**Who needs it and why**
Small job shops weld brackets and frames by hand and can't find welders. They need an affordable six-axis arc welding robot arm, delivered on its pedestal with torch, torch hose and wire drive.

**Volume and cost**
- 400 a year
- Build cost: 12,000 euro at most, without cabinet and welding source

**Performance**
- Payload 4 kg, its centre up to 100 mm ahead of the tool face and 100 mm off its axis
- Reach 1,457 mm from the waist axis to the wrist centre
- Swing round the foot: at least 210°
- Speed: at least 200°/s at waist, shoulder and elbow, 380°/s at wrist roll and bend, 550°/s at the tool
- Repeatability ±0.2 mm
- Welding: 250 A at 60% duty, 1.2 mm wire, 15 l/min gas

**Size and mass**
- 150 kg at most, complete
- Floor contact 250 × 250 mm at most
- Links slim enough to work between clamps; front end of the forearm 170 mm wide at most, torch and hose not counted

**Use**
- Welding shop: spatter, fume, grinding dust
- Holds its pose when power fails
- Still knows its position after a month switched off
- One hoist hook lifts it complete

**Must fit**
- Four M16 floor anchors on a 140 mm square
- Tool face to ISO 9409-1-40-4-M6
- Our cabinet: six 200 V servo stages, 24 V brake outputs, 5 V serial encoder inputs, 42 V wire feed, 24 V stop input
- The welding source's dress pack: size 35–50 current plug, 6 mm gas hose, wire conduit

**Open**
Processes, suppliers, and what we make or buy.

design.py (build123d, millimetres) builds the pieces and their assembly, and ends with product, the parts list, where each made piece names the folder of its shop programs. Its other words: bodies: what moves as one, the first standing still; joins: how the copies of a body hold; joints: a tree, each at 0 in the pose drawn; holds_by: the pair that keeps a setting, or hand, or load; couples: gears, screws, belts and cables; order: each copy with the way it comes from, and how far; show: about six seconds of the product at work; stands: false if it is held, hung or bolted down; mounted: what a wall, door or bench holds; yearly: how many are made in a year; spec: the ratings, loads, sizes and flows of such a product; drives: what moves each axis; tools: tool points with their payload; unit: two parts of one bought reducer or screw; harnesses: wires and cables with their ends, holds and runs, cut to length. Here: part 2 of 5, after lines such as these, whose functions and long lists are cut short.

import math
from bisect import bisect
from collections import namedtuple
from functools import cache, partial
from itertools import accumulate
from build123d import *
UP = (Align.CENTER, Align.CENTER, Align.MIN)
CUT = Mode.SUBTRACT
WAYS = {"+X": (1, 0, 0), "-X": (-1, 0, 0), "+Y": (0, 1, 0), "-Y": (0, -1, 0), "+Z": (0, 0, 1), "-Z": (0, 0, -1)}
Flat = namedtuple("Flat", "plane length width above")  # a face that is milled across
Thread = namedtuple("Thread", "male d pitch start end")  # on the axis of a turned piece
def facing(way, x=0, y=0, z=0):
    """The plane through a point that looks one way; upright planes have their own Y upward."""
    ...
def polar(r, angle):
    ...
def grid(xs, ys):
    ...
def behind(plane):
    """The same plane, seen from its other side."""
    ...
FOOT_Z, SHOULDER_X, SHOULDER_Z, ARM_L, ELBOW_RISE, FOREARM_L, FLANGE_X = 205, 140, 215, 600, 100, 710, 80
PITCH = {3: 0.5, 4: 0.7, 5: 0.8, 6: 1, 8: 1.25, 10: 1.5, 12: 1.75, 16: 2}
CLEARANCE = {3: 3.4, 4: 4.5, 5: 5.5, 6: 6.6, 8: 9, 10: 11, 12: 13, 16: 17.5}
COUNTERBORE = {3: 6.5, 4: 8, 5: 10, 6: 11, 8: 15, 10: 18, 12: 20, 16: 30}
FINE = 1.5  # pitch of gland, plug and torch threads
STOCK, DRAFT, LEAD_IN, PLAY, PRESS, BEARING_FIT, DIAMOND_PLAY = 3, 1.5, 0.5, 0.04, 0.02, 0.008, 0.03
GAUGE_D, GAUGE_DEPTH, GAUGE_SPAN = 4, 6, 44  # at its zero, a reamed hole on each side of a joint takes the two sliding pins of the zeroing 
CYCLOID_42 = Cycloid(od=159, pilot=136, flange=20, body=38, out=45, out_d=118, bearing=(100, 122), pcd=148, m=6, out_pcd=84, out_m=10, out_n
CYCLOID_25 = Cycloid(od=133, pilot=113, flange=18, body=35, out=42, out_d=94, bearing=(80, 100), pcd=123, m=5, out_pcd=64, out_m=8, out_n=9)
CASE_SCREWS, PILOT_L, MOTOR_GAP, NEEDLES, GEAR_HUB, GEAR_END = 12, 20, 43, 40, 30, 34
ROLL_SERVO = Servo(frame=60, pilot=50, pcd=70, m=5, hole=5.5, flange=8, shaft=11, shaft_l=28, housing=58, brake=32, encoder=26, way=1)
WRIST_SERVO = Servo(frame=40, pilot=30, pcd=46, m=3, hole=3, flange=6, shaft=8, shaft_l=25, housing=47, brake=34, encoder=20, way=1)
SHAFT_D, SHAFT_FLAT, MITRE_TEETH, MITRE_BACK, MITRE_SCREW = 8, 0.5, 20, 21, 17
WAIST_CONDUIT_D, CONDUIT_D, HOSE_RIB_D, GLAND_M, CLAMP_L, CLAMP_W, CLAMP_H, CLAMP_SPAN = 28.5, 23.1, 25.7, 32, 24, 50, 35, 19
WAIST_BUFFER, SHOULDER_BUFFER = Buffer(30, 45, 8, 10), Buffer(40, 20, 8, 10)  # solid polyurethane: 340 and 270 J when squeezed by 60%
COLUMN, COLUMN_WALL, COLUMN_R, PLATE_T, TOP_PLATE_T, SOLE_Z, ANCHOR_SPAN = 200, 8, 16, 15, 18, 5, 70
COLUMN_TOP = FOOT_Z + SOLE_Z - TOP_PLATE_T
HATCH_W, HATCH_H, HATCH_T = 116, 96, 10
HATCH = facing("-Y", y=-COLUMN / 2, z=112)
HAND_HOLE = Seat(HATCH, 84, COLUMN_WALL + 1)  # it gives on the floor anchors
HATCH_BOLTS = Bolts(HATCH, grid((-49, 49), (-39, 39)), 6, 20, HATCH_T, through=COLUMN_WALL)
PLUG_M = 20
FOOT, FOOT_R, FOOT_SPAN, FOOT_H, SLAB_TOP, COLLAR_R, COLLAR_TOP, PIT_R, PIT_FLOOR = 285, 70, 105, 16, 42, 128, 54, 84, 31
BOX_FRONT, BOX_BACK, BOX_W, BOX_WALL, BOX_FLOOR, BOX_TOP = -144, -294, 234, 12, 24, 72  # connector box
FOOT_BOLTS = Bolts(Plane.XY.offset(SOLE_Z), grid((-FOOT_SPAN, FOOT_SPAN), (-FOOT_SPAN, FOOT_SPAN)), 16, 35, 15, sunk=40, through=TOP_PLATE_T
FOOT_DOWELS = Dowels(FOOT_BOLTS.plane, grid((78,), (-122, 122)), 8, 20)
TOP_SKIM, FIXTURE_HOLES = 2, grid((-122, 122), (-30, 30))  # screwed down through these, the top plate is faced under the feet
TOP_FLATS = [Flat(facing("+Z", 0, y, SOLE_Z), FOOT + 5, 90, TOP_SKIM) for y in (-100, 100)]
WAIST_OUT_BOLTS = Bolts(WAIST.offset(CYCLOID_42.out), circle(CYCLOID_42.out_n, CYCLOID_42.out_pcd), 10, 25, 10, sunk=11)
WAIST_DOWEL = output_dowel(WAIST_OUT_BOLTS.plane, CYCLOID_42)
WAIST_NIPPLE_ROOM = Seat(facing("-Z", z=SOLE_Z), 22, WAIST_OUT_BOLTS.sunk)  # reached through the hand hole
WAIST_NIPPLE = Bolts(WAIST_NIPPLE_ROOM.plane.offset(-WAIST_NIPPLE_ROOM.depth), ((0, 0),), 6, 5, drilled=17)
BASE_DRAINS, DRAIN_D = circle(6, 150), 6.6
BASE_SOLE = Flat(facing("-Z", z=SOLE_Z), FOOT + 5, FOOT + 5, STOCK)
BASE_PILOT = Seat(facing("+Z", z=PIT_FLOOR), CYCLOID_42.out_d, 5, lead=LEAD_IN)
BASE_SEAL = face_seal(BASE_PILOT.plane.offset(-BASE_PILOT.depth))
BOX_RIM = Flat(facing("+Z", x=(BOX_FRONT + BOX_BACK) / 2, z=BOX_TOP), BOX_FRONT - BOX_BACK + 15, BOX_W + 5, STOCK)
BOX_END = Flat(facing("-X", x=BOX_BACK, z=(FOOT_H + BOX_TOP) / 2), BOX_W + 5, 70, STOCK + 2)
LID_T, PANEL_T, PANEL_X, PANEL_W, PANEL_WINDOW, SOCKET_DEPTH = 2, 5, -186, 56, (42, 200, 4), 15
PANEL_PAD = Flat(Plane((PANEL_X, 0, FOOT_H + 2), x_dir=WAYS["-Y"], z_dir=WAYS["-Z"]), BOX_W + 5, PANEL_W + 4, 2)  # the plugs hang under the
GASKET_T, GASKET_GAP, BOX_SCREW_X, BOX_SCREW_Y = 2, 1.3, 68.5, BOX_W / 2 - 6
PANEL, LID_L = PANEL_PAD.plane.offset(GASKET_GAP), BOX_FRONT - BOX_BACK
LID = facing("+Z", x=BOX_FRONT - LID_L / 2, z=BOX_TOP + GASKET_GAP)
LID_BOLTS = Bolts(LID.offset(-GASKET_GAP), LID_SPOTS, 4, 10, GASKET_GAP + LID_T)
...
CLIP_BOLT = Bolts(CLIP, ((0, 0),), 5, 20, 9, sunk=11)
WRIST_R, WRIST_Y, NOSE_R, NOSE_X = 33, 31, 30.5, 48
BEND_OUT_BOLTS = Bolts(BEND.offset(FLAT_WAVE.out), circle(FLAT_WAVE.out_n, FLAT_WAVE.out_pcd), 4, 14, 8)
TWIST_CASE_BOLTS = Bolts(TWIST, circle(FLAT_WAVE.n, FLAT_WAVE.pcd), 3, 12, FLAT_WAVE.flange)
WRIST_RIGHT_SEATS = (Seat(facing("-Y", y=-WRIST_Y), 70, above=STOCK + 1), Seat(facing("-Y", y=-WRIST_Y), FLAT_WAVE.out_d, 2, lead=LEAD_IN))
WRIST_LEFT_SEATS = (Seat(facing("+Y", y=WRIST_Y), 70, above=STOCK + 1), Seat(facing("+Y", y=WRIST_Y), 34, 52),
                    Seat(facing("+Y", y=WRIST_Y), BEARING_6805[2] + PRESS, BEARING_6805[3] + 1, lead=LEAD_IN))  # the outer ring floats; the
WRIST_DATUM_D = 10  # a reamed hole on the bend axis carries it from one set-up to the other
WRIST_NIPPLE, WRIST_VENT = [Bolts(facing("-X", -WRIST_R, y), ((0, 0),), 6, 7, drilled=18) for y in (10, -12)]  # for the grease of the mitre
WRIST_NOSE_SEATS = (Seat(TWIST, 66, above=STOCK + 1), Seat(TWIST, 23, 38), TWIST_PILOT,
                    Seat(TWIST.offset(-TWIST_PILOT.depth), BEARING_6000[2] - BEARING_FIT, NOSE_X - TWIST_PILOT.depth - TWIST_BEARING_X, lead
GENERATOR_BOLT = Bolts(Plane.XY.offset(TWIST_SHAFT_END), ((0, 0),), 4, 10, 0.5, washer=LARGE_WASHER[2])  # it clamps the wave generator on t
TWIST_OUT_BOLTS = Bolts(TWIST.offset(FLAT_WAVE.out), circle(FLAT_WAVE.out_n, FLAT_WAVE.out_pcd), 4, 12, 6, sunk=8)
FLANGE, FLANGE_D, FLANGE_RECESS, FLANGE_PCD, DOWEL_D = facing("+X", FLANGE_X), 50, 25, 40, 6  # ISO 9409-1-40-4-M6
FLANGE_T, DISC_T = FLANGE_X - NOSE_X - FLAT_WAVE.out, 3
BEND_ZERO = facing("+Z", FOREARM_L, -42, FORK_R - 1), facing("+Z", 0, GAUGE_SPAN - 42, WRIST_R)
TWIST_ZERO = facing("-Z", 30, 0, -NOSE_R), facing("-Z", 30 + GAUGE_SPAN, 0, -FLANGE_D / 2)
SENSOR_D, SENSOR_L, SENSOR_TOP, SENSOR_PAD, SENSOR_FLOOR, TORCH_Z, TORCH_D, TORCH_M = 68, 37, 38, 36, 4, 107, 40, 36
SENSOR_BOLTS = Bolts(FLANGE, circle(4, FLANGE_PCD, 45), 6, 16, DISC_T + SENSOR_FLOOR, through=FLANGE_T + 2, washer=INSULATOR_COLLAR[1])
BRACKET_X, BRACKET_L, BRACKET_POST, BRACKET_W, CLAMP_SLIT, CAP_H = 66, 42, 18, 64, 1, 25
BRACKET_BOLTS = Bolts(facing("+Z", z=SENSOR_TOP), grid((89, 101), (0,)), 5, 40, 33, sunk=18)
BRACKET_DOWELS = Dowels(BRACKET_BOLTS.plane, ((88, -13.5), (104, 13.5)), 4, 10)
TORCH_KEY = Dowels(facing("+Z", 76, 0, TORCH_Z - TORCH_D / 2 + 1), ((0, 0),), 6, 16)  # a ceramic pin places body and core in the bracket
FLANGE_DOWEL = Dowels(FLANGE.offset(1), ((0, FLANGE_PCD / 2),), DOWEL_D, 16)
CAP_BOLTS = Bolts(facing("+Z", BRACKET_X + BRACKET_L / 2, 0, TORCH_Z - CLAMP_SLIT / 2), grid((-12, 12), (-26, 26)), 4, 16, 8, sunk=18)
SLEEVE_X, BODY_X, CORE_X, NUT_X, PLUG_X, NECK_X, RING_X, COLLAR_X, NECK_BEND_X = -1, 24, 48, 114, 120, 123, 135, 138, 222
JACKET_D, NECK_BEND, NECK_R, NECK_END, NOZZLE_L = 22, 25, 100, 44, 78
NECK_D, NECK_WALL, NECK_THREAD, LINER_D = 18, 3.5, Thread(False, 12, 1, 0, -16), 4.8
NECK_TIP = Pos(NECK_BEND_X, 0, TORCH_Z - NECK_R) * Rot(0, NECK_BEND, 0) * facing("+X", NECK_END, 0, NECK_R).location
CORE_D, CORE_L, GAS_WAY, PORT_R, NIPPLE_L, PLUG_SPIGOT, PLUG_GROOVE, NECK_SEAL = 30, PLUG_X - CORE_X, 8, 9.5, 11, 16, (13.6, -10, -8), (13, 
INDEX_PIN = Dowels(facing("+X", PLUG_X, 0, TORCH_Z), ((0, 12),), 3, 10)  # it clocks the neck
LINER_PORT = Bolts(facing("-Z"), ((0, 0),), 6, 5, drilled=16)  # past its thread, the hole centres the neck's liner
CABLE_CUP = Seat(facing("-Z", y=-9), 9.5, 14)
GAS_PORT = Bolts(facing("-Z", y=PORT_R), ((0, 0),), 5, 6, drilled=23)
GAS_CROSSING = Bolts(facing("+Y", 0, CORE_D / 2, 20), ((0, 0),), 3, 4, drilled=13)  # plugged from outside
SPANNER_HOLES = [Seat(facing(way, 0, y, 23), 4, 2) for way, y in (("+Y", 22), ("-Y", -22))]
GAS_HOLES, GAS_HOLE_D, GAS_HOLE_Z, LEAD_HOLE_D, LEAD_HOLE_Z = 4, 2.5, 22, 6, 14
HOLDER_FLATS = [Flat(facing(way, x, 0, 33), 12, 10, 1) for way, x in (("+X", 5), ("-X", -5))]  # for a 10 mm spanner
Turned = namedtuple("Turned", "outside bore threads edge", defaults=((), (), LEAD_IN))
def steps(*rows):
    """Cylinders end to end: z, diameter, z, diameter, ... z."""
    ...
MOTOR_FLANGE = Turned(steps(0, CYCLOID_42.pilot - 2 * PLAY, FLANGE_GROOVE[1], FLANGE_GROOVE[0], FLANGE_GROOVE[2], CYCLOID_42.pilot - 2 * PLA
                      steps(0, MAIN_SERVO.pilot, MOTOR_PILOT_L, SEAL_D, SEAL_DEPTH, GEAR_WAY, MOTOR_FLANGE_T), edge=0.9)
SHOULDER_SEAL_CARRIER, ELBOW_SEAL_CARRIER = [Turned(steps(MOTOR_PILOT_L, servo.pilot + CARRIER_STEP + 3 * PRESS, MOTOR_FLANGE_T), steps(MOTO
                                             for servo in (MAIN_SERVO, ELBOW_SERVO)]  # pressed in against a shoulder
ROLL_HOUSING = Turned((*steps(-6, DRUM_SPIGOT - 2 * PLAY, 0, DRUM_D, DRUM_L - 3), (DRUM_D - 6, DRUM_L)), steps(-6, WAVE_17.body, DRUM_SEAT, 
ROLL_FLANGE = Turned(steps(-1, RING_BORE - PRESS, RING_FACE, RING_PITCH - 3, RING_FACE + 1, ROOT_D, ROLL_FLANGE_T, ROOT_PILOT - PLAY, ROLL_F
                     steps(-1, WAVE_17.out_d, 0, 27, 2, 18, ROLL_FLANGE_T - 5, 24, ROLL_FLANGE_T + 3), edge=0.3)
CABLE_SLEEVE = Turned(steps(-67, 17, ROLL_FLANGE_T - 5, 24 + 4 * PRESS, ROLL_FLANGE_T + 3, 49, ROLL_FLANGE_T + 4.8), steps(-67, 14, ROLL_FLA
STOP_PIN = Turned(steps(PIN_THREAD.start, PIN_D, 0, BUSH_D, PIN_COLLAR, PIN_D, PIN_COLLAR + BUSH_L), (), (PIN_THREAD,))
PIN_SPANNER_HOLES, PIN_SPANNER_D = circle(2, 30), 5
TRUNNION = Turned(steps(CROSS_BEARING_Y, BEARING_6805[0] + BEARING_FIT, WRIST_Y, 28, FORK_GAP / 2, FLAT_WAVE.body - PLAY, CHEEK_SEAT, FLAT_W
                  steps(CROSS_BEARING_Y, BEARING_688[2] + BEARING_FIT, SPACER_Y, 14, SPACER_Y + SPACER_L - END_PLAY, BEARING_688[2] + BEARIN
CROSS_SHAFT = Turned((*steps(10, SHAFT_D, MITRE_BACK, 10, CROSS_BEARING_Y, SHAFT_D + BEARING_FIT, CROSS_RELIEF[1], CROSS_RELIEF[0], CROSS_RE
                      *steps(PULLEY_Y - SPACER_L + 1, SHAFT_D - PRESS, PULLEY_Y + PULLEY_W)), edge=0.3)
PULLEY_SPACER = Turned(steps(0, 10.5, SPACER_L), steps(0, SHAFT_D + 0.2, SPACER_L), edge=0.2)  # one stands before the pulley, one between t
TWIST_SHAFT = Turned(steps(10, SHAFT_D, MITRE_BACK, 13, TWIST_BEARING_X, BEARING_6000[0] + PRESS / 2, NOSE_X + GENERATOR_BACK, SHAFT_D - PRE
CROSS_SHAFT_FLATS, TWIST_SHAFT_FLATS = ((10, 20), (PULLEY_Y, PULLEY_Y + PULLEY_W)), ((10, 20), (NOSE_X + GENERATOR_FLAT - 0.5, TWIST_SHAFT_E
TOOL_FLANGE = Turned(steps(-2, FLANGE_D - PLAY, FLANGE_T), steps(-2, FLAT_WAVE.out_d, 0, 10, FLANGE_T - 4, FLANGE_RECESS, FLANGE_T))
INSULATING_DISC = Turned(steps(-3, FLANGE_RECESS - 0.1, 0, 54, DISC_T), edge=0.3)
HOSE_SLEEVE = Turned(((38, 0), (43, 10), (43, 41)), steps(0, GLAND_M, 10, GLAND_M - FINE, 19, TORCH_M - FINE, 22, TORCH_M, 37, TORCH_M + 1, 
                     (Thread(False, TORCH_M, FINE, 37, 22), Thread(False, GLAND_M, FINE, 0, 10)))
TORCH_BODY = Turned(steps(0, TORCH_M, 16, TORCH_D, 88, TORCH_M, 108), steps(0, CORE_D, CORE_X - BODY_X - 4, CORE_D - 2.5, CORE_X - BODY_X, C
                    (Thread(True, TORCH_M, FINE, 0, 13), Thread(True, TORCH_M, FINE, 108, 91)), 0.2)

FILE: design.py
TORCH_CORE = Turned(steps(0, CORE_D - PLAY, CORE_L), (*steps(0, LINER_PORT.m, 7, 5, LINER_PORT.drilled - 0.55), *steps(LINER_PORT.drilled, GAS_WAY, CORE_L - 15, PLUG_SPIGOT, CORE_L)),
                    (Thread(False, LINER_PORT.m, PITCH[LINER_PORT.m], 0, 7),), 0.2)
NECK_PLUG = Turned(steps(-14, PLUG_SPIGOT - PRESS, PLUG_GROOVE[1], PLUG_GROOVE[0], PLUG_GROOVE[2], PLUG_SPIGOT - PRESS, 0, CORE_D - 0.5, RING_X - PLUG_X),
                   steps(-14, GAS_WAY, NECK_X - PLUG_X, NECK_D + 0.1, RING_X - PLUG_X), edge=0.2)
THRUST_RING = Turned(steps(0, 34, COLLAR_X - RING_X), steps(0, JACKET_D + 0.4, COLLAR_X - RING_X), edge=0.2)
UNION_NUT = Turned(((44, 0), (44, 28), (37, 33)), steps(0, TORCH_M + 1, 3, TORCH_M, 25, TORCH_M - FINE, 29, 29.5, 33), (Thread(False, TORCH_M, FINE, 3, 25),))
NECK_COLLAR = Turned((*steps(0, 34, 5, 29, 16), (24.5, 48)), steps(0, JACKET_D + 0.1, 48), edge=0.3)
TIP_HOLDER = Turned(steps(-14, NECK_THREAD.d, -2, 10.6, 0, 14, 16, 12, 52), steps(-14, 6.8, 41, 8, 52), (Thread(True, NECK_THREAD.d, NECK_THREAD.pitch, -14, -2), Thread(True, 14, 1, 16, 0), Thread(False, 8, PITCH[8], 52, 41)))
NOZZLE_INSULATOR = Turned(steps(0, 24, 2, 20, 16), steps(0, 14, 16), (Thread(False, 14, 1, 16, 0), Thread(True, 20, 1, 16, 4)), 0.3)
NOZZLE = Turned(((24, 2), (24, 55), (18, NOZZLE_L)), (*steps(2, 20.4, 5, 20, 18, 19, 55), *steps(70, 14, NOZZLE_L)), (Thread(False, 20, 1, 5, 18),), 0.3)
CONTACT_TIP = Turned((*steps(44, 8, 52, 10, 68), (6, 74)), steps(44, 3, 48, 1.4, 74), (Thread(True, 8, PITCH[8], 44, 52),), 0.3)


# ---- Features ----
def on(frame, feature):
    """A plane, seat, flat or screw pattern carried into another frame."""
    place = frame.location if isinstance(frame, Plane) else frame
    return Plane(place * feature.location) if isinstance(feature, Plane) else feature._replace(plane=on(place, feature.plane))


def within(plane, feature):
    """The same feature, in the coordinates of a piece that stands on that plane."""
    return on(plane.location.inverse(), feature)


def rod(d, z0, z1, mode=Mode.ADD, plane=Plane.XY, spots=((0, 0),)):
    with Locations(*[plane.location * Pos(x, y, z0) for x, y in spots]):
        Cylinder(d / 2, z1 - z0, align=UP, mode=mode)


def bore(*seats):
    for s in seats:
        rod(s.d, -s.depth, s.above, CUT, s.plane)
        if s.lead:
            with Locations(s.plane.offset(-s.lead)):
                Cone(s.d / 2, s.d / 2 + s.lead, s.lead, align=UP, mode=CUT)


def mill(*flats):
    for f in flats:
        with Locations(f.plane):
            Box(f.length, f.width, f.above + 1, align=UP, mode=CUT)


def slot(*flats):
    for f in flats:
        with BuildSketch(f.plane) as outline:
            SlotCenterToCenter(f.length, f.width)
        extrude(outline.sketch, f.above, mode=CUT)


def thread_depth(b):
    return b.through or math.ceil(b.length - b.grip + 1.5 * PITCH[b.m])


def drill_depth(b):
    return b.through or b.drilled or math.ceil(thread_depth(b) + 2 * PITCH[b.m])


def tap_drill(m):
    return round(m - PITCH[m] + 0.01, 1)


def tapped_holes(*patterns):
    for b in patterns:
        rod(b.m, -thread_depth(b), 0, CUT, b.plane, b.spots)
        if not b.through:
            rod(tap_drill(b.m), -drill_depth(b), 0, CUT, b.plane, b.spots)


def clearance_holes(*patterns):
    for b in patterns:
        rod(CLEARANCE[b.m], 0, b.grip, CUT, b.plane, b.spots)
        if b.sunk:
            rod(COUNTERBORE[b.m], b.grip, b.grip + b.sunk, CUT, b.plane, b.spots)


def dowel_holes(*patterns):
    for p in patterns:
        rod(p.d, -p.length / 2 - 1, p.length / 2 + 1, CUT, p.plane, p.spots)


def gauge_holes(*planes):
    for plane in planes:
        rod(GAUGE_D, -GAUGE_DEPTH, 2, CUT, plane)


def block(length, width, radius, z0, z1, mode=Mode.ADD, plane=Plane.XY, spots=((0, 0),)):
    with BuildSketch(plane.offset(z0)) as outline:
        with Locations(*spots):
            RectangleRounded(length, width, radius)
    extrude(outline.sketch, z1 - z0, mode=mode)


def sink(*pockets):
    for p in pockets:
        block(p.length, p.width, p.radius, -p.depth, 0, CUT, p.plane)


def hexagon(flats, z0, z1, mode=Mode.ADD):
    with BuildSketch(Plane.XY.offset(z0)) as outline:
        RegularPolygon(flats / 2, 6, major_radius=False)
    extrude(outline.sketch, z1 - z0, mode=mode)


def drafted(outline, height, edge=0, draft=DRAFT):
    """An outline drawn up from the parting with draft, its top edge rounded."""
    with BuildPart() as pad:
        extrude(outline, height, taper=draft)
        if edge:
            fillet(pad.faces().sort_by(Axis((0, 0, 0), outline.faces()[0].normal_at()))[-1].edges(), edge)
    return pad.part


def boss(plane, length, width, radius, height, edge=0, draft=DRAFT):
    with BuildSketch(plane) as outline:
        RectangleRounded(length, width, radius)
    return drafted(outline.sketch, height, edge, draft)


def lug(x, z, length, height, radius, left, right, edge=0, parting=0):
    """A cast lug that stands to both sides of a parting across Y."""
    return [boss(facing(way, x, parting, z), length, height, radius, reach, edge) for way, reach in (("+Y", left), ("-Y", right))]


def blend(builder, radius):
    """A fillet along the seam that the last feature has made."""
    fillet(builder.edges(Select.NEW), radius)


def draft_ends(plane, low, high):
    """Trims a casting to two end faces across the plane's X, with draft to both sides of the parting."""
    lean = 200 * math.tan(math.radians(DRAFT))
    with BuildSketch(plane) as outline:
        Polygon((low, 0), (low + lean, -200), (high - lean, -200), (high, 0), (high - lean, 200), (low + lean, 200), align=None)
    extrude(outline.sketch, 300, both=True, mode=Mode.INTERSECT)


def spun(points, plane=None, rounds=()):
    """A body of revolution from (radius, z); rounds: (index of a corner, its radius)."""
    with BuildPart() as part:
        with BuildSketch(Plane.XZ) as half:
            Polygon(*points, align=None)
            for k, radius in rounds:
                fillet(half.vertices().sort_by_distance((*points[k], 0))[0], radius)
        revolve(axis=Axis.Z)
    return part.part if plane is None else plane.location * part.part


def half_section(t):
    """The closed outline (radius, z) of a turned piece, with its square outer corners broken."""
    inside = t.bore or ((0, t.outside[0][1]), (0, t.outside[-1][1]))
    ring, out = [Vector(d / 2, z) for d, z in (*t.outside, *inside[::-1])], []
    thread_ends = [Vector((th.d - th.pitch) / 2, th.end) for th in t.threads if not th.male]
    for a, b, c in zip(ring[-1:] + ring, ring, ring[1:] + ring[:1]):
        u, v = (b - a).normalized(), (c - b).normalized()
        broken = u.cross(v).Z > 0.95 and b.X > 3.5 and min((b - a).length, (c - b).length) > 1.9 * t.edge and all((b - end).length > 0.1 for end in thread_ends)
        out += [b - u * t.edge, b + v * t.edge] if broken else [b]
    return [(round(p.X, 3), round(p.Y, 3)) for p in out]


def turned(t):
    return spun(half_section(t))


# ---- Lofted skins ----
def section(x, y0, y1, z0, z1, n, mid, slope):
    """The outline across X at x: y0 to y1 wide at height mid, z0 to z1 high. n: 2 an ellipse, 6 nearly square. Both halves lean in from mid by the draft."""
    y, half, edges = (y0 + y1) / 2, (y1 - y0) / 2, []
    turns = [k * math.pi / 400 for k in range(401)]
    rise = [abs(math.sin(t)) ** (2 / n) if 0 < k < 400 else 0 for k, t in enumerate(turns)]
    for high in (z1 - mid, z0 - mid):
        lean = min(slope * abs(high), 0.6 * half)
        fine = [Vector(x, y + (half - lean * r) * math.copysign(abs(math.cos(t)) ** (2 / n), math.cos(t)), mid + high * r) for t, r in zip(turns, rise)]
        run = [0, *accumulate((b - a).length for a, b in zip(fine, fine[1:]))]
        spots = [(bisect(run, s := run[-1] * k / 12) - 1, s) for k in range(1, 12)]
        points = [fine[0], *(fine[i] + (fine[i + 1] - fine[i]) * ((s - run[i]) / (run[i + 1] - run[i])) for i, s in spots), fine[-1]]
        ways = [Vector(0, -lean, way * high).normalized() * (run[-1] / 12) for way in (1, -1)]
        edges.append(Edge.make_spline(points, ways, parameters=list(range(13)), scale=False))
    return Wire(edges)


def even(rows, step):
    """Rows at even steps, on curves that pass through the given ones and never overshoot them."""
    gaps = [math.hypot(b[0] - a[0], max(abs(v - u) for u, v in zip(a[1:5], b[1:5]))) for a, b in zip(rows, rows[1:])]
    rates = [[(v - u) / h for u, v in zip(a, b)] for a, b, h in zip(rows, rows[1:], gaps)]
    slopes = [rates[0], *([2 * p * q / (p + q) if p * q > 0 else 0 for p, q in zip(a, b)] for a, b in zip(rates, rates[1:])), rates[-1]]
    out, count = [], max(round(sum(gaps) / step), 10)
    for i in range(count):
        s, k = i * sum(gaps) / (count - 1), 0
        while k < len(gaps) - 1 and s > gaps[k]:
            s, k = s - gaps[k], k + 1
        t, h = s / gaps[k], gaps[k]
        out.append([(1 + 2 * t) * (1 - t) ** 2 * a + t * (1 - t) ** 2 * h * p + t * t * (3 - 2 * t) * b + t * t * (t - 1) * h * q for a, b, p, q in zip(rows[k], rows[k + 1], slopes[k], slopes[k + 1])])
    return out


@cache
def skin(rows, along, wall=0, step=20):
    """A smooth solid through rows (place, two limits in the arm's plane, two across it, fullness, parting); with wall, the room inside."""
    at = {"Z": Plane.ZX, "X": Plane.XZ}[along]
    rows = even([(x, y0 + wall, y1 - wall, z0 + wall, z1 - wall, n, mid) for x, y0, y1, z0, z1, n, mid in rows], step)
    return Solid.make_loft([at * section(*row, math.tan(math.radians(DRAFT + 0.5))) for row in rows])


# ---- Pedestal and base ----
def make_floor_plate():
    with BuildPart() as plate:
        block(COLUMN, COLUMN, COLUMN_R, 0, PLATE_T)
        rod(18, 0, PLATE_T, CUT, spots=grid((-ANCHOR_SPAN, ANCHOR_SPAN), (-ANCHOR_SPAN, ANCHOR_SPAN)))  # for M16 floor anchors
    return plate.part


def make_column():
    with BuildPart() as column:
        block(COLUMN, COLUMN, COLUMN_R, PLATE_T, COLUMN_TOP)
        block(COLUMN - 2 * COLUMN_WALL, COLUMN - 2 * COLUMN_WALL, COLUMN_R - COLUMN_WALL, 0, FOOT_Z, CUT)
        bore(HAND_HOLE)
        tapped_holes(HATCH_BOLTS)
    return column.part


def make_top_plate():
    under, top = SOLE_Z - TOP_PLATE_T, SOLE_Z + TOP_SKIM
    with BuildPart() as plate:
        block(FOOT, FOOT, FOOT_R, under, top)
        block(COLUMN - 3 * COLUMN_WALL, COLUMN - 3 * COLUMN_WALL, COLUMN_R, under, top, CUT)  # a socket wrench reaches the anchors from above
        rod(CLEARANCE[6], under, top, CUT, spots=FIXTURE_HOLES)
        mill(*TOP_FLATS)
        tapped_holes(FOOT_BOLTS)
        dowel_holes(FOOT_DOWELS)
    return plate.part


def make_pedestal_cover():
    with BuildPart() as cover:
        block(HATCH_W, HATCH_H, 5, 0, HATCH_T)
        clearance_holes(within(HATCH, HATCH_BOLTS))
        rod(PLUG_M, 0, HATCH_T, CUT)
    return cover.part


@cache
def base_casting():
    parting = Plane.XY.offset(FOOT_H)
    box_l = BOX_FRONT - BOX_BACK + STOCK + 1
    with BuildSketch(facing("-Z", z=FOOT_H)) as feet:
        RectangleRounded(FOOT - 4, FOOT - 4, FOOT_R - 2)
        Rectangle(FOOT, 130, mode=CUT)
        Rectangle(130, FOOT, mode=CUT)
    with BuildPart() as base:
        add(boss(parting, FOOT, FOOT, FOOT_R, SLAB_TOP - FOOT_H, 5))
        add([drafted(foot, FOOT_H - SOLE_Z + STOCK) for foot in feet.sketch.faces()])
        add(spun([(0, SOLE_Z - STOCK), (64, SOLE_Z - STOCK), (70, FOOT_H), (0, FOOT_H)]))
        add(spun([(0, SLAB_TOP), (COLLAR_R + 3, SLAB_TOP), (COLLAR_R, COLLAR_TOP), (0, COLLAR_TOP)], rounds=[(2, 4)]))
        add(boss(facing("+Z", BOX_FRONT - box_l / 2, 0, FOOT_H), box_l, BOX_W + 2, 4, BOX_TOP + STOCK - FOOT_H))
        add(boss(facing("+Z", BOX_FRONT + 4, 0, FOOT_H), 24, 210, 4, SLAB_TOP - 6 - FOOT_H))
        add(boss(facing("+Z", -STOP_R - 5, 0, FOOT_H), STOP_PAD.width + 10, STOP_PAD.length, 4, STOP_Z + STOCK - FOOT_H))
        add(spun([(0, PIT_FLOOR), (PIT_R, PIT_FLOOR), (PIT_R + 2, COLLAR_TOP), (0, COLLAR_TOP)], rounds=[(1, 5)]), mode=CUT)
        add(boss(facing("-Z", LID.origin.X, 0, BOX_TOP + STOCK), LID_L - 2 * BOX_WALL + 1, BOX_W - 2 * BOX_WALL + 1, 8, BOX_TOP + STOCK - BOX_FLOOR, 4), mode=CUT)
        add(boss(facing("-Z", PANEL_X, 0, BOX_FLOOR), *PANEL_WINDOW, BOX_FLOOR - FOOT_H), mode=CUT)
        with Locations(*[(x, y, BOX_FLOOR) for x, y in BOX_BOSSES]):
            Cone(5, 3.5, 8, align=UP)
    return base.part


def make_base():
    with BuildPart() as base:
        add(base_casting())
        mill(BASE_SOLE, BOX_RIM, BOX_END, PANEL_PAD, STOP_PAD)
        bore(BASE_PILOT, BASE_SEAL, WAIST_NIPPLE_ROOM)
        rod(DRAIN_D, 0, COLLAR_TOP, CUT, spots=BASE_DRAINS)
        rod(GLAND_M, -BOX_WALL - 1, 0, CUT, OUTLET)
        rod(11, BOARD.origin.Z, BOARD.origin.Z + STOCK, CUT, spots=BOX_BOSSES)
        clearance_holes(FOOT_BOLTS, WAIST_OUT_BOLTS)
        tapped_holes(LID_BOLTS, PANEL_BOLTS, BOARD_BOLTS, EARTH_BOLT, EARTH_BAR_BOLTS, STOP_BOLTS, WAIST_NIPPLE)
        dowel_holes(FOOT_DOWELS, WAIST_DOWEL)
        gauge_holes(WAIST_ZERO[0])
    return base.part


def stop_block_outline():
    """A bar whose slanted ends carry the buffers square to the turret's lug."""
    seat, inner, outer = WAIST_STUD.plane, STOP_W / 2 - STOP_R, -STOP_W / 2 - STOP_R
    edge = Vector(WAYS["+Z"]).cross(seat.z_dir)
    heel, toe = seat.origin + edge * (inner - seat.origin.X) / edge.X, seat.origin + edge * (WAIST_BUFFER.d / 2 + 2)
    half = [(inner, heel.Y), (toe.X, toe.Y), (outer, toe.Y - 6)]
    with BuildSketch() as outline:
        Polygon(*half, *[(x, -y) for x, y in half[::-1]], align=None)
        fillet(outline.vertices(), 2)
    return outline.sketch


def make_stop_block():
    with BuildPart() as stop:
        extrude(Plane.XY.offset(STOP_Z) * stop_block_outline(), STOP_H)
        clearance_holes(STOP_BOLTS)
        tapped_holes(*WAIST_STUDS)
    return stop.part


def make_box_lid():
    with BuildPart() as lid:
        block(LID_L, BOX_W, 3, 0, LID_T)
        clearance_holes(within(LID, LID_BOLTS))
    return lid.part


def gasket(length, width, bolts):
    with BuildPart() as frame:
        block(length, width, 3, 0, GASKET_T)
        block(length - 2 * BOX_WALL, width - 2 * min(BOX_WALL, width / 8), 3, 0, GASKET_T, CUT)
        rod(CLEARANCE[bolts.m], 0, GASKET_T, CUT, spots=bolts.spots)
    return frame.part


def make_lid_gasket():
    return gasket(LID_L, BOX_W, LID_BOLTS)


def make_plate_gasket():
    return gasket(BOX_W, PANEL_W, PANEL_BOLTS)


def socket_gasket(s):
    with BuildPart() as frame:
        block(*s.flange, 3, 0, GASKET_T)
        block(*s.cutout, 2, 0, GASKET_T, CUT)
        rod(CLEARANCE[SOCKET_BOLTS.m], 0, GASKET_T, CUT, spots=s.holes)
    return frame.part


def make_signal_gasket():
    return socket_gasket(SIGNAL_SOCKET)


def make_power_gasket():
    return socket_gasket(POWER_SOCKET)


def make_connector_plate():
    with BuildPart() as plate:
        block(BOX_W, PANEL_W, 3, 0, PANEL_T)
        for s in SOCKETS:
            block(*s.cutout, 2, 0, PANEL_T, CUT, spots=((s.x, 0),))
        clearance_holes(within(PANEL, PANEL_BOLTS))
        tapped_holes(within(PANEL, SOCKET_BOLTS))
    return plate.part


def make_battery_board():
    with BuildPart() as board:
        Box(BOARD_L, BOARD_W, BOARD_T, align=UP)
        rod(3.2, 0, BOARD_T, CUT, spots=BOARD_BOLTS.spots)
        rod(PEG_HOLE_D, 0, BOARD_T, CUT, facing("+Z", *CELL_HOLDER), HOLDER_PEGS)
    return board.part


# ---- Turret ----
def barrel(joint, radius, reducer):
    """The cast housing of a shoulder or elbow reducer, with its pocket; it is widest at the parting, y = 0."""
    parting, back, pocket = -joint.origin.Y, -MOTOR_GAP - STOCK, reducer.pilot / 2 - STOCK
    outside = spun([(0, back), (radius - 0.5, back), (radius, parting), (radius - 1.2, STOCK), (0, STOCK)], joint)
    floor = STOCK - PILOT_L - 2
    return outside, spun([(0, floor), (pocket - 1, floor), (pocket + 1, 40), (0, 40)], joint, [(1, 4)])


@cache
def turret_casting():
    shoulder, pocket = barrel(SHOULDER, SHOULDER_R, CYCLOID_42)
    eye, pad, anvil, horn = EYE_THREAD.plane.origin, SHELF_PAD.plane.origin, BACK_ANVIL.origin, HORN_STUD.plane.origin
    with BuildPart() as turret:
        add(spun([(0, TUB_BOTTOM - 7), (TUB_R, TUB_BOTTOM - 7), (TUB_R, 84), (TUB_R - 4, 92), (TUB_R - 6, TUB_TOP - 8), (0, TUB_TOP + 8)], Plane.XY.rotated((0, 0, 180)), [(2, 9), (3, 9), (4, 16)]))
        add(skin(TURRET_NECK, "Z"))
        blend(turret, 4)
        draft_ends(Plane.ZY, TUB_BOTTOM - 5.5, SHOULDER_Z)
        add(shoulder)
        blend(turret, 4)
        add(lug(LUG_R - 20, LUG_FLANK.origin.Z + 1, 40, STOP_H, 3, LUG_FLANK.origin.Y, LUG_FLANK.origin.Y, 2))
        add(boss(facing("+Y", anvil.X, 0, anvil.Z - 18), 52, 48, 8, anvil.Y + 22, 3))
        add(boss(facing("+Y", horn.X - 16, 0, horn.Z), 56, 46, 8, horn.Y + 22, 3))
        add(lug(pad.X + 12, pad.Z, 30, 42, 5, SHELF_W / 2, SHELF_W / 2, 3))
        add(lug(eye.X, eye.Z - 13, 26, 32, 4, 24, 3, 2))
        add(pocket, mode=CUT)
    return turret.part


@cache
def turret_room():  # the well of the waist motor and the rough bore of the reducer
    with BuildPart() as room:
        rod(CYCLOID_42.pilot - 2 * STOCK, TUB_BOTTOM - 10, WAIST_MOTOR.origin.Z - STOCK)
        block(WELL, WELL, 16, WAIST_MOTOR.origin.Z - STOCK, TUB_TOP + 12)
    return room.part


def make_turret():
    with BuildPart() as turret:
        add(turret_casting())
        add(turret_room(), mode=CUT)
        bore(TURRET_SOLE, *WAIST_SEATS, *SHOULDER_SEATS, SHOULDER_CARRIER_SEAT, SHOULDER_MOTOR_FACE, SHOULDER_MOTOR_PILOT)
        slot(EYE_SEAT, *TURRET_STOP_SEATS)
        mill(SHELF_PAD)
        tapped_holes(WAIST_CASE_BOLTS, MOTOR_FLANGE_BOLTS, SHOULDER_CASE_BOLTS, SHOULDER_MOTOR_BOLTS, SHELF_BOLTS, EYE_THREAD, HORN_STUD, *TURRET_VENTS)
        gauge_holes(WAIST_ZERO[1], SHOULDER_ZERO[0])
    return turret.part


def make_motor_flange():
    with BuildPart() as flange:
        add(turned(MOTOR_FLANGE))
        clearance_holes(within(WAIST_MOTOR, MOTOR_FLANGE_BOLTS))
        tapped_holes(within(WAIST_MOTOR, WAIST_MOTOR_BOLTS))
    return flange.part


def make_shoulder_seal_carrier():
    return turned(SHOULDER_SEAL_CARRIER)


def bent_strip(points, t, width, plane):
    """Sheet of thickness t along a middle line, bent at each corner with an inner radius of t."""
    with BuildPart() as strip:
        with BuildSketch(plane):
            with BuildLine():
                FilletPolyline(*points, radius=1.5 * t)
            trace(line_width=t)
        extrude(amount=width / 2, both=True)
    return strip.part

def shelf_outline(plane, front):
    """What lies under and over the turret's two conduit clamps."""
    x, y, neck = CLAMP_L / 2 + SHELF_RIM, CLAMP_W / 2 + SHELF_RIM, SHELF_PAD.plane.origin.X - 20
    ear, back = [tuple((SHOULDER_CLAMP * Pos(*spot)).position)[:2] for spot in ((x, -y), (x, y), (-x, y))], WAIST_CLAMP.position.X - x
    corners = [(neck, SHELF_W / 2 + 22), *ear, (back, y), (back, -SHELF_W / 2)]
    with BuildSketch(plane) as outline:
        Polygon(*corners, (neck, -SHELF_W / 2), align=None)
        fillet([outline.vertices().sort_by_distance((*c, 0))[0] for c in corners], 4)
        with Locations(((front + neck - 10) / 2, 0)):
            Rectangle(front - neck + 10, SHELF_W)
    return outline.sketch


def make_clamp_shelf():
    x, z = SHELF_PAD.plane.origin.X - SHELF_T / 2, SHELF_Z - SHELF_T / 2
    with BuildPart() as shelf:
        add(bent_strip([(x, SHELF_TOP), (x, z), (x - 30, z)], SHELF_T, SHELF_W, Plane.XZ))
        extrude(shelf_outline(Plane.XY.offset(SHELF_Z), x - 10), -SHELF_T)
        clearance_holes(SHELF_BOLTS)
        tapped_holes(SHELF_CLAMP_BOLTS)
    return shelf.part


def tie_bar_arm(plane):
    with BuildSketch(plane) as outline:
        SlotCenterPoint((TIE_BAR_L / 2, 0), (0, 0), TIE_BAR_W)
    return outline.sketch


def make_turret_tie_bar():
    x, y = TIE_BAR_BACK + TIE_BAR_T / 2, TIE_BAR_RIGHT + TIE_BAR_T / 2
    with BuildPart() as bar:
        add(bent_strip([(x, SHELF_W / 2), (x, y), (TIE_BAR_ARM.origin.X, y)], TIE_BAR_T, TIE_BAR_W, Plane.XY.offset(TIE_BAR_Z)))
        extrude(tie_bar_arm(TIE_BAR_ARM), -TIE_BAR_T)
        clearance_holes(SHELF_BOLTS)
    return bar.part


def make_clamp_cover():
    with BuildPart() as cover:
        extrude(shelf_outline(Plane.XY, SHELF_PAD.plane.origin.X - 13), HOOD_T)
        rod(CLEARANCE[5], 0, HOOD_T, CUT, spots=SHELF_CLAMP_BOLTS.spots)
    return cover.part


# ---- Lower arm ----
@cache
def lower_arm_casting():
    pad = ARM_PAD.plane.offset(ARM_PARTING - ARM_PAD.plane.origin.Y)
    with BuildPart() as arm:
        add(skin(ARM_ROWS, "Z"))
        add(boss(pad, ARM_COVER_L + 8, ARM_COVER_W + 2, 8, ARM_PAD.plane.origin.Y + STOCK - ARM_PARTING))
        blend(arm, 4)
        for h in (SHOULDER_HUB, ELBOW_HUB):
            axis, inner, pit = facing("+Y", z=h.z), h.inner - STOCK, h.case_y + h.reducer.out - STOCK
            add(spun([(0, inner), (h.r - 0.8, inner), (h.r, ARM_PARTING), (h.r - 3, h.outer), (0, h.outer)], axis, [(3, 11)]))
            add(spun([(0, inner), (h.reducer.out_d / 2 - STOCK, inner), (h.reducer.out_d / 2 - 4, pit), (0, pit)], axis, [(2, 4)]), mode=CUT)
            add(spun([(0, h.recess_y + STOCK), (h.recess_d / 2 - 4, h.recess_y + STOCK), (h.recess_d / 2 - STOCK, h.outer), (0, h.outer)], axis, [(1, 4)]), mode=CUT)
        fillet(arm.edges().filter_by(GeomType.BSPLINE).filter_by(lambda edge: abs(edge.center().Z - pad.origin.Z) > 0.6 * ARM_COVER_L and edge.is_interior), 3)
        for plane, depth, height, left, right in ((BACK_STUD.plane, 24, 44, 20, 24), (HEEL, 17, 38, 10, 30), *[(anvil, 14, 28, 8, 27) for anvil in ELBOW_ANVILS]):
            middle = plane.offset(STOCK - depth / 2).origin
            add(lug(middle.X, middle.Z, depth, height, 5, left, right, 2, ARM_PARTING))
        strut = SHIPPING_THREAD.plane.origin
        add(lug(strut.X - 10, strut.Z, 20, 20, 4, 3, 21, 2, ARM_PARTING))
    return arm.part


def arm_window(z):
    return boss(facing("+Y", 0, ARM_PARTING + 5, z), ARM_WINDOW[1], ARM_WINDOW[0], 11, 50, draft=2)


@cache
def lower_arm_room():
    with BuildPart() as room:
        add(skin(ARM_ROOM, "Z", ARM_WALL))
        add([arm_window(z) for z in ARM_WINDOWS])
    return room.part


def make_lower_arm():
    with BuildPart() as arm:
        add(lower_arm_casting())
        add(lower_arm_room(), mode=CUT)
        mill(ARM_PAD)
        for h in (SHOULDER_HUB, ELBOW_HUB):
            face, room, pilot = hub_seats(h)
            bore(face._replace(above=14), room, pilot, hub_seal(h), hub_recess(h))
            clearance_holes(hub_bolts(h))
            tapped_holes(hub_nipple(h))
            dowel_holes(hub_dowel(h))
        slot(*ARM_STOP_SEATS)
        bore(ARM_RECESS)
        rod(DRAIN_D, 0, ARM_PARTING, CUT, facing("+Y"), ARM_DRAINS)
        tapped_holes(ARM_CLAMP_BOLTS, BACK_STUD, SHIPPING_THREAD)
        gauge_holes(SHOULDER_ZERO[1], ELBOW_ZERO[1])
    return arm.part


def make_arm_cover():
    y, z = (ARM_COVER_W - ARM_COVER_T) / 2, ARM_COVER_T / 2
    with BuildPart() as cover:
        add(bent_strip([(-y, -ARM_COVER_LEG), (-y, z), (y, z), (y, -ARM_COVER_LEG)], ARM_COVER_T, ARM_COVER_L, Plane.YZ))
        rod(CLEARANCE[5], 0, ARM_COVER_T, CUT, spots=ARM_CLAMP_BOLTS.spots)
    return cover.part


# ---- Elbow ----
@cache
def elbow_casting():
    joint, pocket = barrel(ELBOW_JOINT, ELBOW_HUB.r, CYCLOID_25)
    back, front, recess, eye = ELBOW_ROWS[0][0], ELBOW_ROWS[-1][0], ELBOW_MOTOR_FACE, LIFT_THREAD.plane.origin
    with BuildPart() as housing:
        add(skin(ELBOW_ROWS, "X"))
        draft_ends(Plane.XY, back + 0.2, front - 0.2)
        add(joint)
        blend(housing, 6)
        add(boss(LOBE, 54, 98, 14, LOBE_L, 8))
        blend(housing, 6)
        add(lug(FEEDER_PAD.plane.origin.X + 12, 0, 30, 68, 5, 22, 9, 3))
        add(lug(eye.X, eye.Z - 9, 34, 24, 3, 16, 16, 2))
        add(pocket, mode=CUT)
        add(spun([(0, STOCK - 1), (recess.d / 2 - 4, STOCK - 1), (recess.d / 2 - 2, 60), (0, 60)], recess.plane), mode=CUT)
    return housing.part


@cache
def elbow_room():
    with BuildPart() as room:
        add(skin(ELBOW_ROOM, "X"))
        rod(DRUM_SPIGOT - 8, -24, 10, plane=DRUM)
        with BuildSketch(ROLL_PULLEY.offset(-6)):  # the way of the roll belt
            with Locations(polar(ROLL_CENTRES / 2, ROLL_BELT_ANGLE)):
                SlotCenterToCenter(ROLL_CENTRES, 54, rotation=ROLL_BELT_ANGLE)
        extrude(amount=21)
        add(spun([(0, -PIN_BOSS), (16, -PIN_BOSS), (20, 0), (0, 0)], PIN_SEAT.plane, [(1, 3)]), mode=CUT)  # leaves the boss of the stop pin
    return room.part


def make_elbow_housing():
    with BuildPart() as housing:
        add(elbow_casting())
        add(elbow_room(), mode=CUT)
        mill(ELBOW_FRONT, ELBOW_BACK, FEEDER_PAD, ROLL_PLATE_PAD)
        bore(*ELBOW_SEATS, ELBOW_CARRIER_SEAT, ELBOW_MOTOR_FACE, ELBOW_MOTOR_PILOT, DRUM_PILOT, PULLEY_HOLE, PIN_SEAT, PIN_PILOT)
        rod(PIN_D, -PIN_BOSS - 2 * FINE, 0, CUT, PIN_SEAT.plane)
        slot(LIFT_SEAT)
        rod(LIFT_INSERT.d, -LIFT_WALL, 0, CUT, LIFT_THREAD.plane)
        tapped_holes(ELBOW_CASE_BOLTS, ELBOW_MOTOR_BOLTS, DRUM_BOLTS, ELBOW_COVER_BOLTS, ROLL_PLATE_BOLTS, FEEDER_PLATE_BOLTS, ELBOW_VENT)
        gauge_holes(ELBOW_ZERO[0])
    return housing.part


def make_elbow_seal_carrier():
    return turned(ELBOW_SEAL_CARRIER)


def make_stop_pin():
    with BuildPart() as pin:
        add(turned(STOP_PIN))
        rod(PIN_SPANNER_D, 0, PIN_COLLAR, CUT, spots=PIN_SPANNER_HOLES)
    return pin.part


def make_roll_motor_plate():
    length, width, t = ROLL_PLATE_SIZE
    with BuildPart() as plate:
        with BuildSketch():
            RectangleRounded(length, width, 5)
            Circle(ROLL_SERVO.pilot / 2 + 0.1, mode=CUT)
            with Locations(*ROLL_PLATE_BOLTS.spots):
                SlotCenterToCenter(2 * ROLL_PLATE_TRAVEL, CLEARANCE[ROLL_PLATE_BOLTS.m], rotation=90, mode=CUT)
        extrude(amount=t)
        tapped_holes(within(ROLL_MOTOR, ROLL_MOTOR_BOLTS))
    return plate.part


def wrist_socket_place(s):
    return Rot(0, 0, WRIST_SOCKET_LEAN) * Pos(s.x, 0, ELBOW_COVER_BOLTS.grip)


def stem(s, play=0):
    """A socket's threaded stem, with the flat that clocks it."""
    with BuildPart() as part:
        rod(s.m + play, -STEM_L, 0)
        mill(Flat(facing("+Y", y=(s.m + play) / 2 - STEM_FLAT), s.m, 3 * STEM_L, STEM_FLAT))
    return part.part


def make_elbow_cover():
    with BuildPart() as cover:
        block(*ELBOW_COVER_SIZE, 0, ELBOW_COVER_BOLTS.grip)
        clearance_holes(within(ELBOW_COVER, ELBOW_COVER_BOLTS), within(ELBOW_COVER, POST_BOLT))
        add([wrist_socket_place(s) * stem(s, 0.3) for s in WRIST_SOCKETS], mode=CUT)
    return cover.part


def make_roll_housing():
    with BuildPart() as drum:
        add(turned(ROLL_HOUSING))
        mill(within(DRUM, DRUM_FLAT))
        clearance_holes(within(DRUM, DRUM_BOLTS))
        tapped_holes(*[within(DRUM, b) for b in (ROLL_CASE_BOLTS, OUTER_RING_BOLTS, DRUM_CLAMP_BOLTS)])
        gauge_holes(within(DRUM, ROLL_ZERO[0]))
    return drum.part


def make_elbow_tie_bar():
    with BuildPart() as bar:
        with BuildSketch():
            with BuildLine():
                FilletPolyline(*ELBOW_TIE_PATH, radius=45)
            trace(line_width=TIE_BAR_W)
            with Locations(ELBOW_TIE_PATH[0]):
                RectangleRounded(CLAMP_W, CLAMP_L + 4, 4)
            with Locations(ELBOW_TIE_PATH[-1]):
                Circle(TIE_BAR_W / 2)
        extrude(amount=TIE_BAR_T)
        clearance_holes(within(DRUM_FLAT.plane, DRUM_CLAMP_BOLTS))
    return bar.part


def feeder_leg(plane, fold, corners):
    """A leg of the feeder plate, from the line where its fold begins."""
    (low, high), land = FEEDER_FOLD, fold + math.copysign(2 * FEEDER_PLATE_T, corners[0][0] - fold)
    with BuildSketch(plane) as outline:
        Polygon((fold, high), (land, high), *corners[::-1], (land, low), (fold, low), align=None)
        fillet([outline.vertices().sort_by_distance((*c, 0))[0] for c in corners], 8)
    return outline.sketch


def make_feeder_plate():
    t, (low, high) = FEEDER_PLATE_T, FEEDER_FOLD
    with BuildPart() as plate:
        with BuildSketch(on(FEEDER_BEND, Plane.XZ)):
            with Locations((1.5 * t, (low + high) / 2)):
                Rectangle(t, high - low)
        revolve(axis=Axis(FEEDER_BEND.origin, WAYS["-Z"]), revolution_arc=FEEDER_TURN)
        extrude(feeder_leg(FEEDER_PAD.plane, -FEEDER_BEND.origin.Y, FEEDER_FOOT), t)
        extrude(feeder_leg(FEEDER_SIDE, 0, FEEDER_WING), -t)
        block(*TIE_SLOT, 0, t, CUT, FEEDER_PAD.plane, FEEDER_TIE_SLOTS)
        clearance_holes(FEEDER_PLATE_BOLTS, FEEDER_BOLTS)
    return plate.part


# ---- Forearm ----
def make_roll_flange():
    with BuildPart() as flange:
        add(turned(ROLL_FLANGE))
        clearance_holes(within(ROLL_OUT_BOLTS.plane, ROLL_OUT_BOLTS), within(ROLL_OUT_BOLTS.plane, INNER_RING_BOLTS))
        tapped_holes(within(ROLL_OUT_BOLTS.plane, ROOT_BOLTS))
        dowel_holes(within(ROLL_OUT_BOLTS.plane, ROOT_DOWEL))
    return flange.part


def make_cable_sleeve():
    return turned(CABLE_SLEEVE)


def cover_outline(plane, radius):
    """A side cover and its seat: round about the bend axis, square at the back."""
    length = COVER_L + radius - COVER_R
    with BuildSketch(plane) as outline:
        Rectangle(length, 2 * radius, align=(Align.MAX, Align.CENTER))
        fillet(outline.vertices().group_by(Axis.X)[0], radius - 30)
        Circle(radius)
    return outline.sketch


def motor_place(side):
    plane, centres = SIDES[side]
    return Plane(plane.location * Pos(-centres, 0, -MOTOR_SINK) * Rot(0, 0, 180))


@cache
def forearm_casting():
    with BuildPart() as forearm:
        add(skin(FOREARM_ROWS, "X", step=FOREARM_STEP))
        add(spun([(0, -STOCK - 1), (ROOT_D / 2, -2), (ROOT_D / 2, ROOT_T + 1.5), (0, ROOT_T + 3.5)], ROOT))
        for plane, _ in SIDES.values():
            add(drafted(cover_outline(plane.offset(-SIDE_Y), FORK_R), SIDE_Y + STOCK))
    return forearm.part


def motor_window(side):
    return boss(motor_place(side).offset(MOTOR_SINK - 25), MOTOR_WINDOW[0] + 1.5, MOTOR_WINDOW[1] + 1.5, MOTOR_WINDOW[2], 50)


@cache
def forearm_room():
    with BuildPart() as room:
        add(skin(FOREARM_ROOM, "X", FOREARM_WALL, FOREARM_STEP))
        rod(ROOT_BORE, -10, 12, plane=ROOT)
        add([motor_window(side) for side in SIDES])
        add(fork_relief(5), mode=CUT)
        add(boss(behind(CLIP.offset(14)), 20, CLIP_W + 12, 4, 17, draft=5), mode=CUT)
        add(boss(behind(CLIP), 24, CLIP_W + 1, 1, 4, draft=-5))
    return room.part


def fork_relief(wall=0):
    with BuildPart() as relief:
        with BuildSketch(Plane.XZ) as outline:
            Polygon(*FORK_RELIEF[::-1], *[(x, -z) for x, z in FORK_RELIEF], (FOREARM_L, -60), (FOREARM_L, 60), align=None)
            fillet(outline.vertices().filter_by(lambda v: abs(v.Y) == FORK_RELIEF[1][1]), 4)
            if wall:
                offset(amount=wall)
        extrude(amount=FORK_GAP / 2 + wall, both=True)
    return relief.part


def fork_gap():
    with BuildPart() as gap:
        block(200, FORK_GAP, 4, -60, 60, spots=((FORK_X + 100, 0),))
        add(fork_relief())
    return gap.part


def make_forearm():
    with BuildPart() as forearm:
        add(forearm_casting())
        add(forearm_room(), mode=CUT)
        add(fork_gap(), mode=CUT)
        bore(*ROOT_SEATS)
        add(spun([(ROOT_NECK / 2, ROOT_T), (ROOT_D, ROOT_T), (ROOT_D, ROOT_T + 5), (ROOT_NECK / 2, ROOT_T + 5)], ROOT), mode=CUT)
        clearance_holes(ROOT_BOLTS, CLIP_BOLT)
        dowel_holes(ROOT_DOWEL)
        gauge_holes(ROLL_ZERO[1], BEND_ZERO[0])
        for side, (plane, _) in SIDES.items():
            mill(on(plane, SIDE_FLAT))
            sink(on(motor_place(side), PLATE_SEAT), on(plane, TAIL_NOTCH))
            bore(*[on(plane, s) for s in CHEEK_SEATS])
            tapped_holes(on(plane, CHEEK_BOLTS), on(plane, COVER_BOLTS), on(motor_place(side), PLATE_BOLTS))
    return forearm.part


def side_cover_casting(side):
    with BuildPart() as cover:
        add(drafted(cover_outline(COVER_PARTING, COVER_R), COVER_H + 2, 10, draft=2))
        if side == "twist":
            add(boss(Plane(COVER_PARTING.location * Pos(PRISE_X, -COVER_R)), 16, 22, 4, PRISE_H, 2, draft=2))  # a lug to prise it off its liquid gasket
    return cover.part


def side_cover_room():
    with BuildPart() as room:
        add(drafted(cover_outline(COVER_PARTING, COVER_R - COVER_WALL), COVER_H - COVER_WALL + 2, 6, draft=2))
        for x, y in COVER_BOLTS.spots:
            add(boss(facing("-Z", x - 3, 1.15 * y, COVER_H), 20, 23, 7, COVER_H + 3, draft=2), mode=CUT)
    return room.part


def side_cover(side):
    with BuildPart() as cover:
        add(side_cover_casting(side))
        add(side_cover_room(), mode=CUT)
        split(bisect_by=Plane.XY)
        clearance_holes(COVER_BOLTS)
    return cover.part


def make_right_cover():
    return side_cover("bend")


def make_left_cover():
    return side_cover("twist")


def make_motor_plate():
    length, width, t = MOTOR_PLATE
    with BuildPart() as plate:
        with BuildSketch():
            RectangleRounded(length, width, 5)
            Circle(WRIST_SERVO.pilot / 2 + 0.2, mode=CUT)
            with Locations(*PLATE_BOLTS.spots):  # the slots tension the belt
                SlotCenterToCenter(3, CLEARANCE[3], mode=CUT)
        extrude(amount=t)
        clearance_holes(WRIST_MOTOR_BOLTS)
    return plate.part


# ---- Wrist ----
@cache
def wrist_casting():
    with BuildPart() as wrist:
        rod(2 * WRIST_R, -WRIST_Y - 2 * STOCK, WRIST_Y + 2 * STOCK, plane=facing("+Y"))
        rod(2 * NOSE_R, 0, NOSE_X + 2 * STOCK, plane=facing("+X"))
        blend(wrist, 3)
        draft_ends(Plane.YZ, -WRIST_Y - STOCK, WRIST_Y + STOCK)
        draft_ends(Plane.XZ, -WRIST_R - STOCK, NOSE_X + STOCK)
    return wrist.part


def make_wrist_body():
    with BuildPart() as wrist:
        add(wrist_casting())
        bore(*WRIST_RIGHT_SEATS, *WRIST_LEFT_SEATS, *WRIST_NOSE_SEATS)
        rod(WRIST_DATUM_D, -WRIST_Y, 0, CUT, facing("+Y"))
        clearance_holes(BEND_OUT_BOLTS)
        tapped_holes(TWIST_CASE_BOLTS, WRIST_NIPPLE, WRIST_VENT)
        gauge_holes(BEND_ZERO[1], TWIST_ZERO[0])
    return wrist.part


def make_trunnion():
    with BuildPart() as trunnion:
        add(turned(TRUNNION))
        clearance_holes(on(Pos(0, 0, SIDE_Y), CHEEK_BOLTS))
    return trunnion.part


def shaft_flat(d, z0, z1):
    return Flat(facing("+X", d / 2 - SHAFT_FLAT, 0, (z0 + z1) / 2), d, z1 - z0, SHAFT_FLAT)


def make_cross_shaft():
    with BuildPart() as shaft:
        add(turned(CROSS_SHAFT))
        mill(*[shaft_flat(SHAFT_D, *span) for span in CROSS_SHAFT_FLATS])
    return shaft.part


def make_twist_shaft():
    with BuildPart() as shaft:
        add(turned(TWIST_SHAFT))
        mill(*[shaft_flat(SHAFT_D, *span) for span in TWIST_SHAFT_FLATS])
        tapped_holes(GENERATOR_BOLT)
    return shaft.part


def make_pulley_spacer():
    return turned(PULLEY_SPACER)


def make_tool_flange():
    with BuildPart() as flange:
        add(turned(TOOL_FLANGE))
        clearance_holes(within(TWIST_OUT_BOLTS.plane, TWIST_OUT_BOLTS))
        tapped_holes(within(TWIST_OUT_BOLTS.plane, SENSOR_BOLTS))
        dowel_holes(within(TWIST_OUT_BOLTS.plane, FLANGE_DOWEL))
        gauge_holes(within(TWIST_OUT_BOLTS.plane, TWIST_ZERO[1]))
    return flange.part


# ---- Torch ----
def make_insulating_disc():
    with BuildPart() as disc:
        add(turned(INSULATING_DISC))
        clearance_holes(within(FLANGE, SENSOR_BOLTS))
        rod(DOWEL_D + 0.2, 0, DISC_T, CUT, spots=FLANGE_DOWEL.spots)
    return disc.part


def bracket_outline():
    post, head, top = BRACKET_POST / 2, BRACKET_W / 2, TORCH_Z - CLAMP_SLIT / 2
    half = [(SENSOR_PAD / 2, SENSOR_TOP), (SENSOR_PAD / 2, SENSOR_TOP + 7), (post, SENSOR_TOP + 16), (post, top - 30), (head, top - 16), (head, top)]
    with BuildSketch() as outline:
        Polygon(*half, *[(-y, z) for y, z in half[::-1]], align=None)
        fillet(outline.vertices().filter_by_position(Axis.Y, SENSOR_TOP + 10, top - 1), 12)
        with Locations((0, TORCH_Z)):
            Circle(TORCH_D / 2, mode=CUT)
    return outline.sketch

def cap_outline():
    head, low = BRACKET_W / 2, TORCH_Z + CLAMP_SLIT / 2
    half = [(head, low), (head, low + 11), (12, low + CAP_H)]
    with BuildSketch() as outline:
        Polygon(*half, *[(-y, z) for y, z in half[::-1]], align=None)
        fillet(outline.vertices().filter_by_position(Axis.Y, low + 1, low + CAP_H + 1), 8)
        with Locations((0, TORCH_Z)):
            Circle(TORCH_D / 2, mode=CUT)
    return outline.sketch


def make_torch_bracket():
    with BuildPart() as bracket:
        extrude(facing("+X", BRACKET_X) * bracket_outline(), BRACKET_L)
        clearance_holes(BRACKET_BOLTS)
        tapped_holes(CAP_BOLTS)
        dowel_holes(BRACKET_DOWELS, TORCH_KEY)
    return bracket.part


def make_clamp_cap():
    with BuildPart() as cap:
        extrude(facing("+X", BRACKET_X) * cap_outline(), BRACKET_L)
        clearance_holes(CAP_BOLTS)
    return cap.part


def make_hose_sleeve():
    with BuildPart() as sleeve:
        add(turned(HOSE_SLEEVE))
        rod(LEAD_HOLE_D, 0, 30, CUT, facing("-X", z=LEAD_HOLE_Z))  # the sensor's lead leaves the hose here
    return sleeve.part


def on_torch(x):
    return facing("+X", x, 0, TORCH_Z)


def make_torch_body():
    with BuildPart() as body:
        add(turned(TORCH_BODY))
        dowel_holes(within(on_torch(BODY_X), TORCH_KEY))
    return body.part


def make_torch_core():
    with BuildPart() as core:
        add(turned(TORCH_CORE))
        bore(CABLE_CUP)
        tapped_holes(GAS_PORT, GAS_CROSSING)
        dowel_holes(within(on_torch(CORE_X), TORCH_KEY), within(on_torch(CORE_X), INDEX_PIN))
    return core.part


def make_neck_plug():
    with BuildPart() as plug:
        add(turned(NECK_PLUG))
        dowel_holes(within(on_torch(PLUG_X), INDEX_PIN._replace(d=INDEX_PIN.d + PRESS)))
    return plug.part


def make_thrust_ring():
    return turned(THRUST_RING)


def make_union_nut():
    with BuildPart() as nut:
        add(turned(UNION_NUT))
        bore(*SPANNER_HOLES)
    return nut.part


def make_neck_collar():
    return turned(NECK_COLLAR)


def along_neck(d, bore_d, start, past):
    """A tube on the neck's middle line, from x = start to a length past the neck's end."""
    corner = NECK_BEND_X + NECK_R * math.tan(math.radians(NECK_BEND / 2))
    with BuildPart() as tube:
        with BuildLine():
            FilletPolyline((start, 0, TORCH_Z), (corner, 0, TORCH_Z), (NECK_TIP * Pos(0, 0, past)).position, radius=NECK_R)
        with BuildSketch(facing("+X", start, 0, TORCH_Z)):
            Circle(d / 2)
            Circle(bore_d / 2, mode=CUT)
        sweep()
    return tube.part


def make_torch_neck():
    with BuildPart() as neck:
        add(along_neck(NECK_D, NECK_D - 2 * NECK_WALL, NECK_X, 0))
        rod(NECK_THREAD.d, NECK_THREAD.end, 0, CUT, Plane(NECK_TIP))
    return neck.part


def make_tip_holder():
    with BuildPart() as holder:
        add(turned(TIP_HOLDER))
        for k in range(GAS_HOLES):
            rod(GAS_HOLE_D, 0, 8, CUT, Plane(Rot(0, 0, 360 * k / GAS_HOLES) * facing("+X", z=GAS_HOLE_Z).location))
        mill(*HOLDER_FLATS)
    return holder.part


def make_gas_nozzle():
    return turned(NOZZLE)
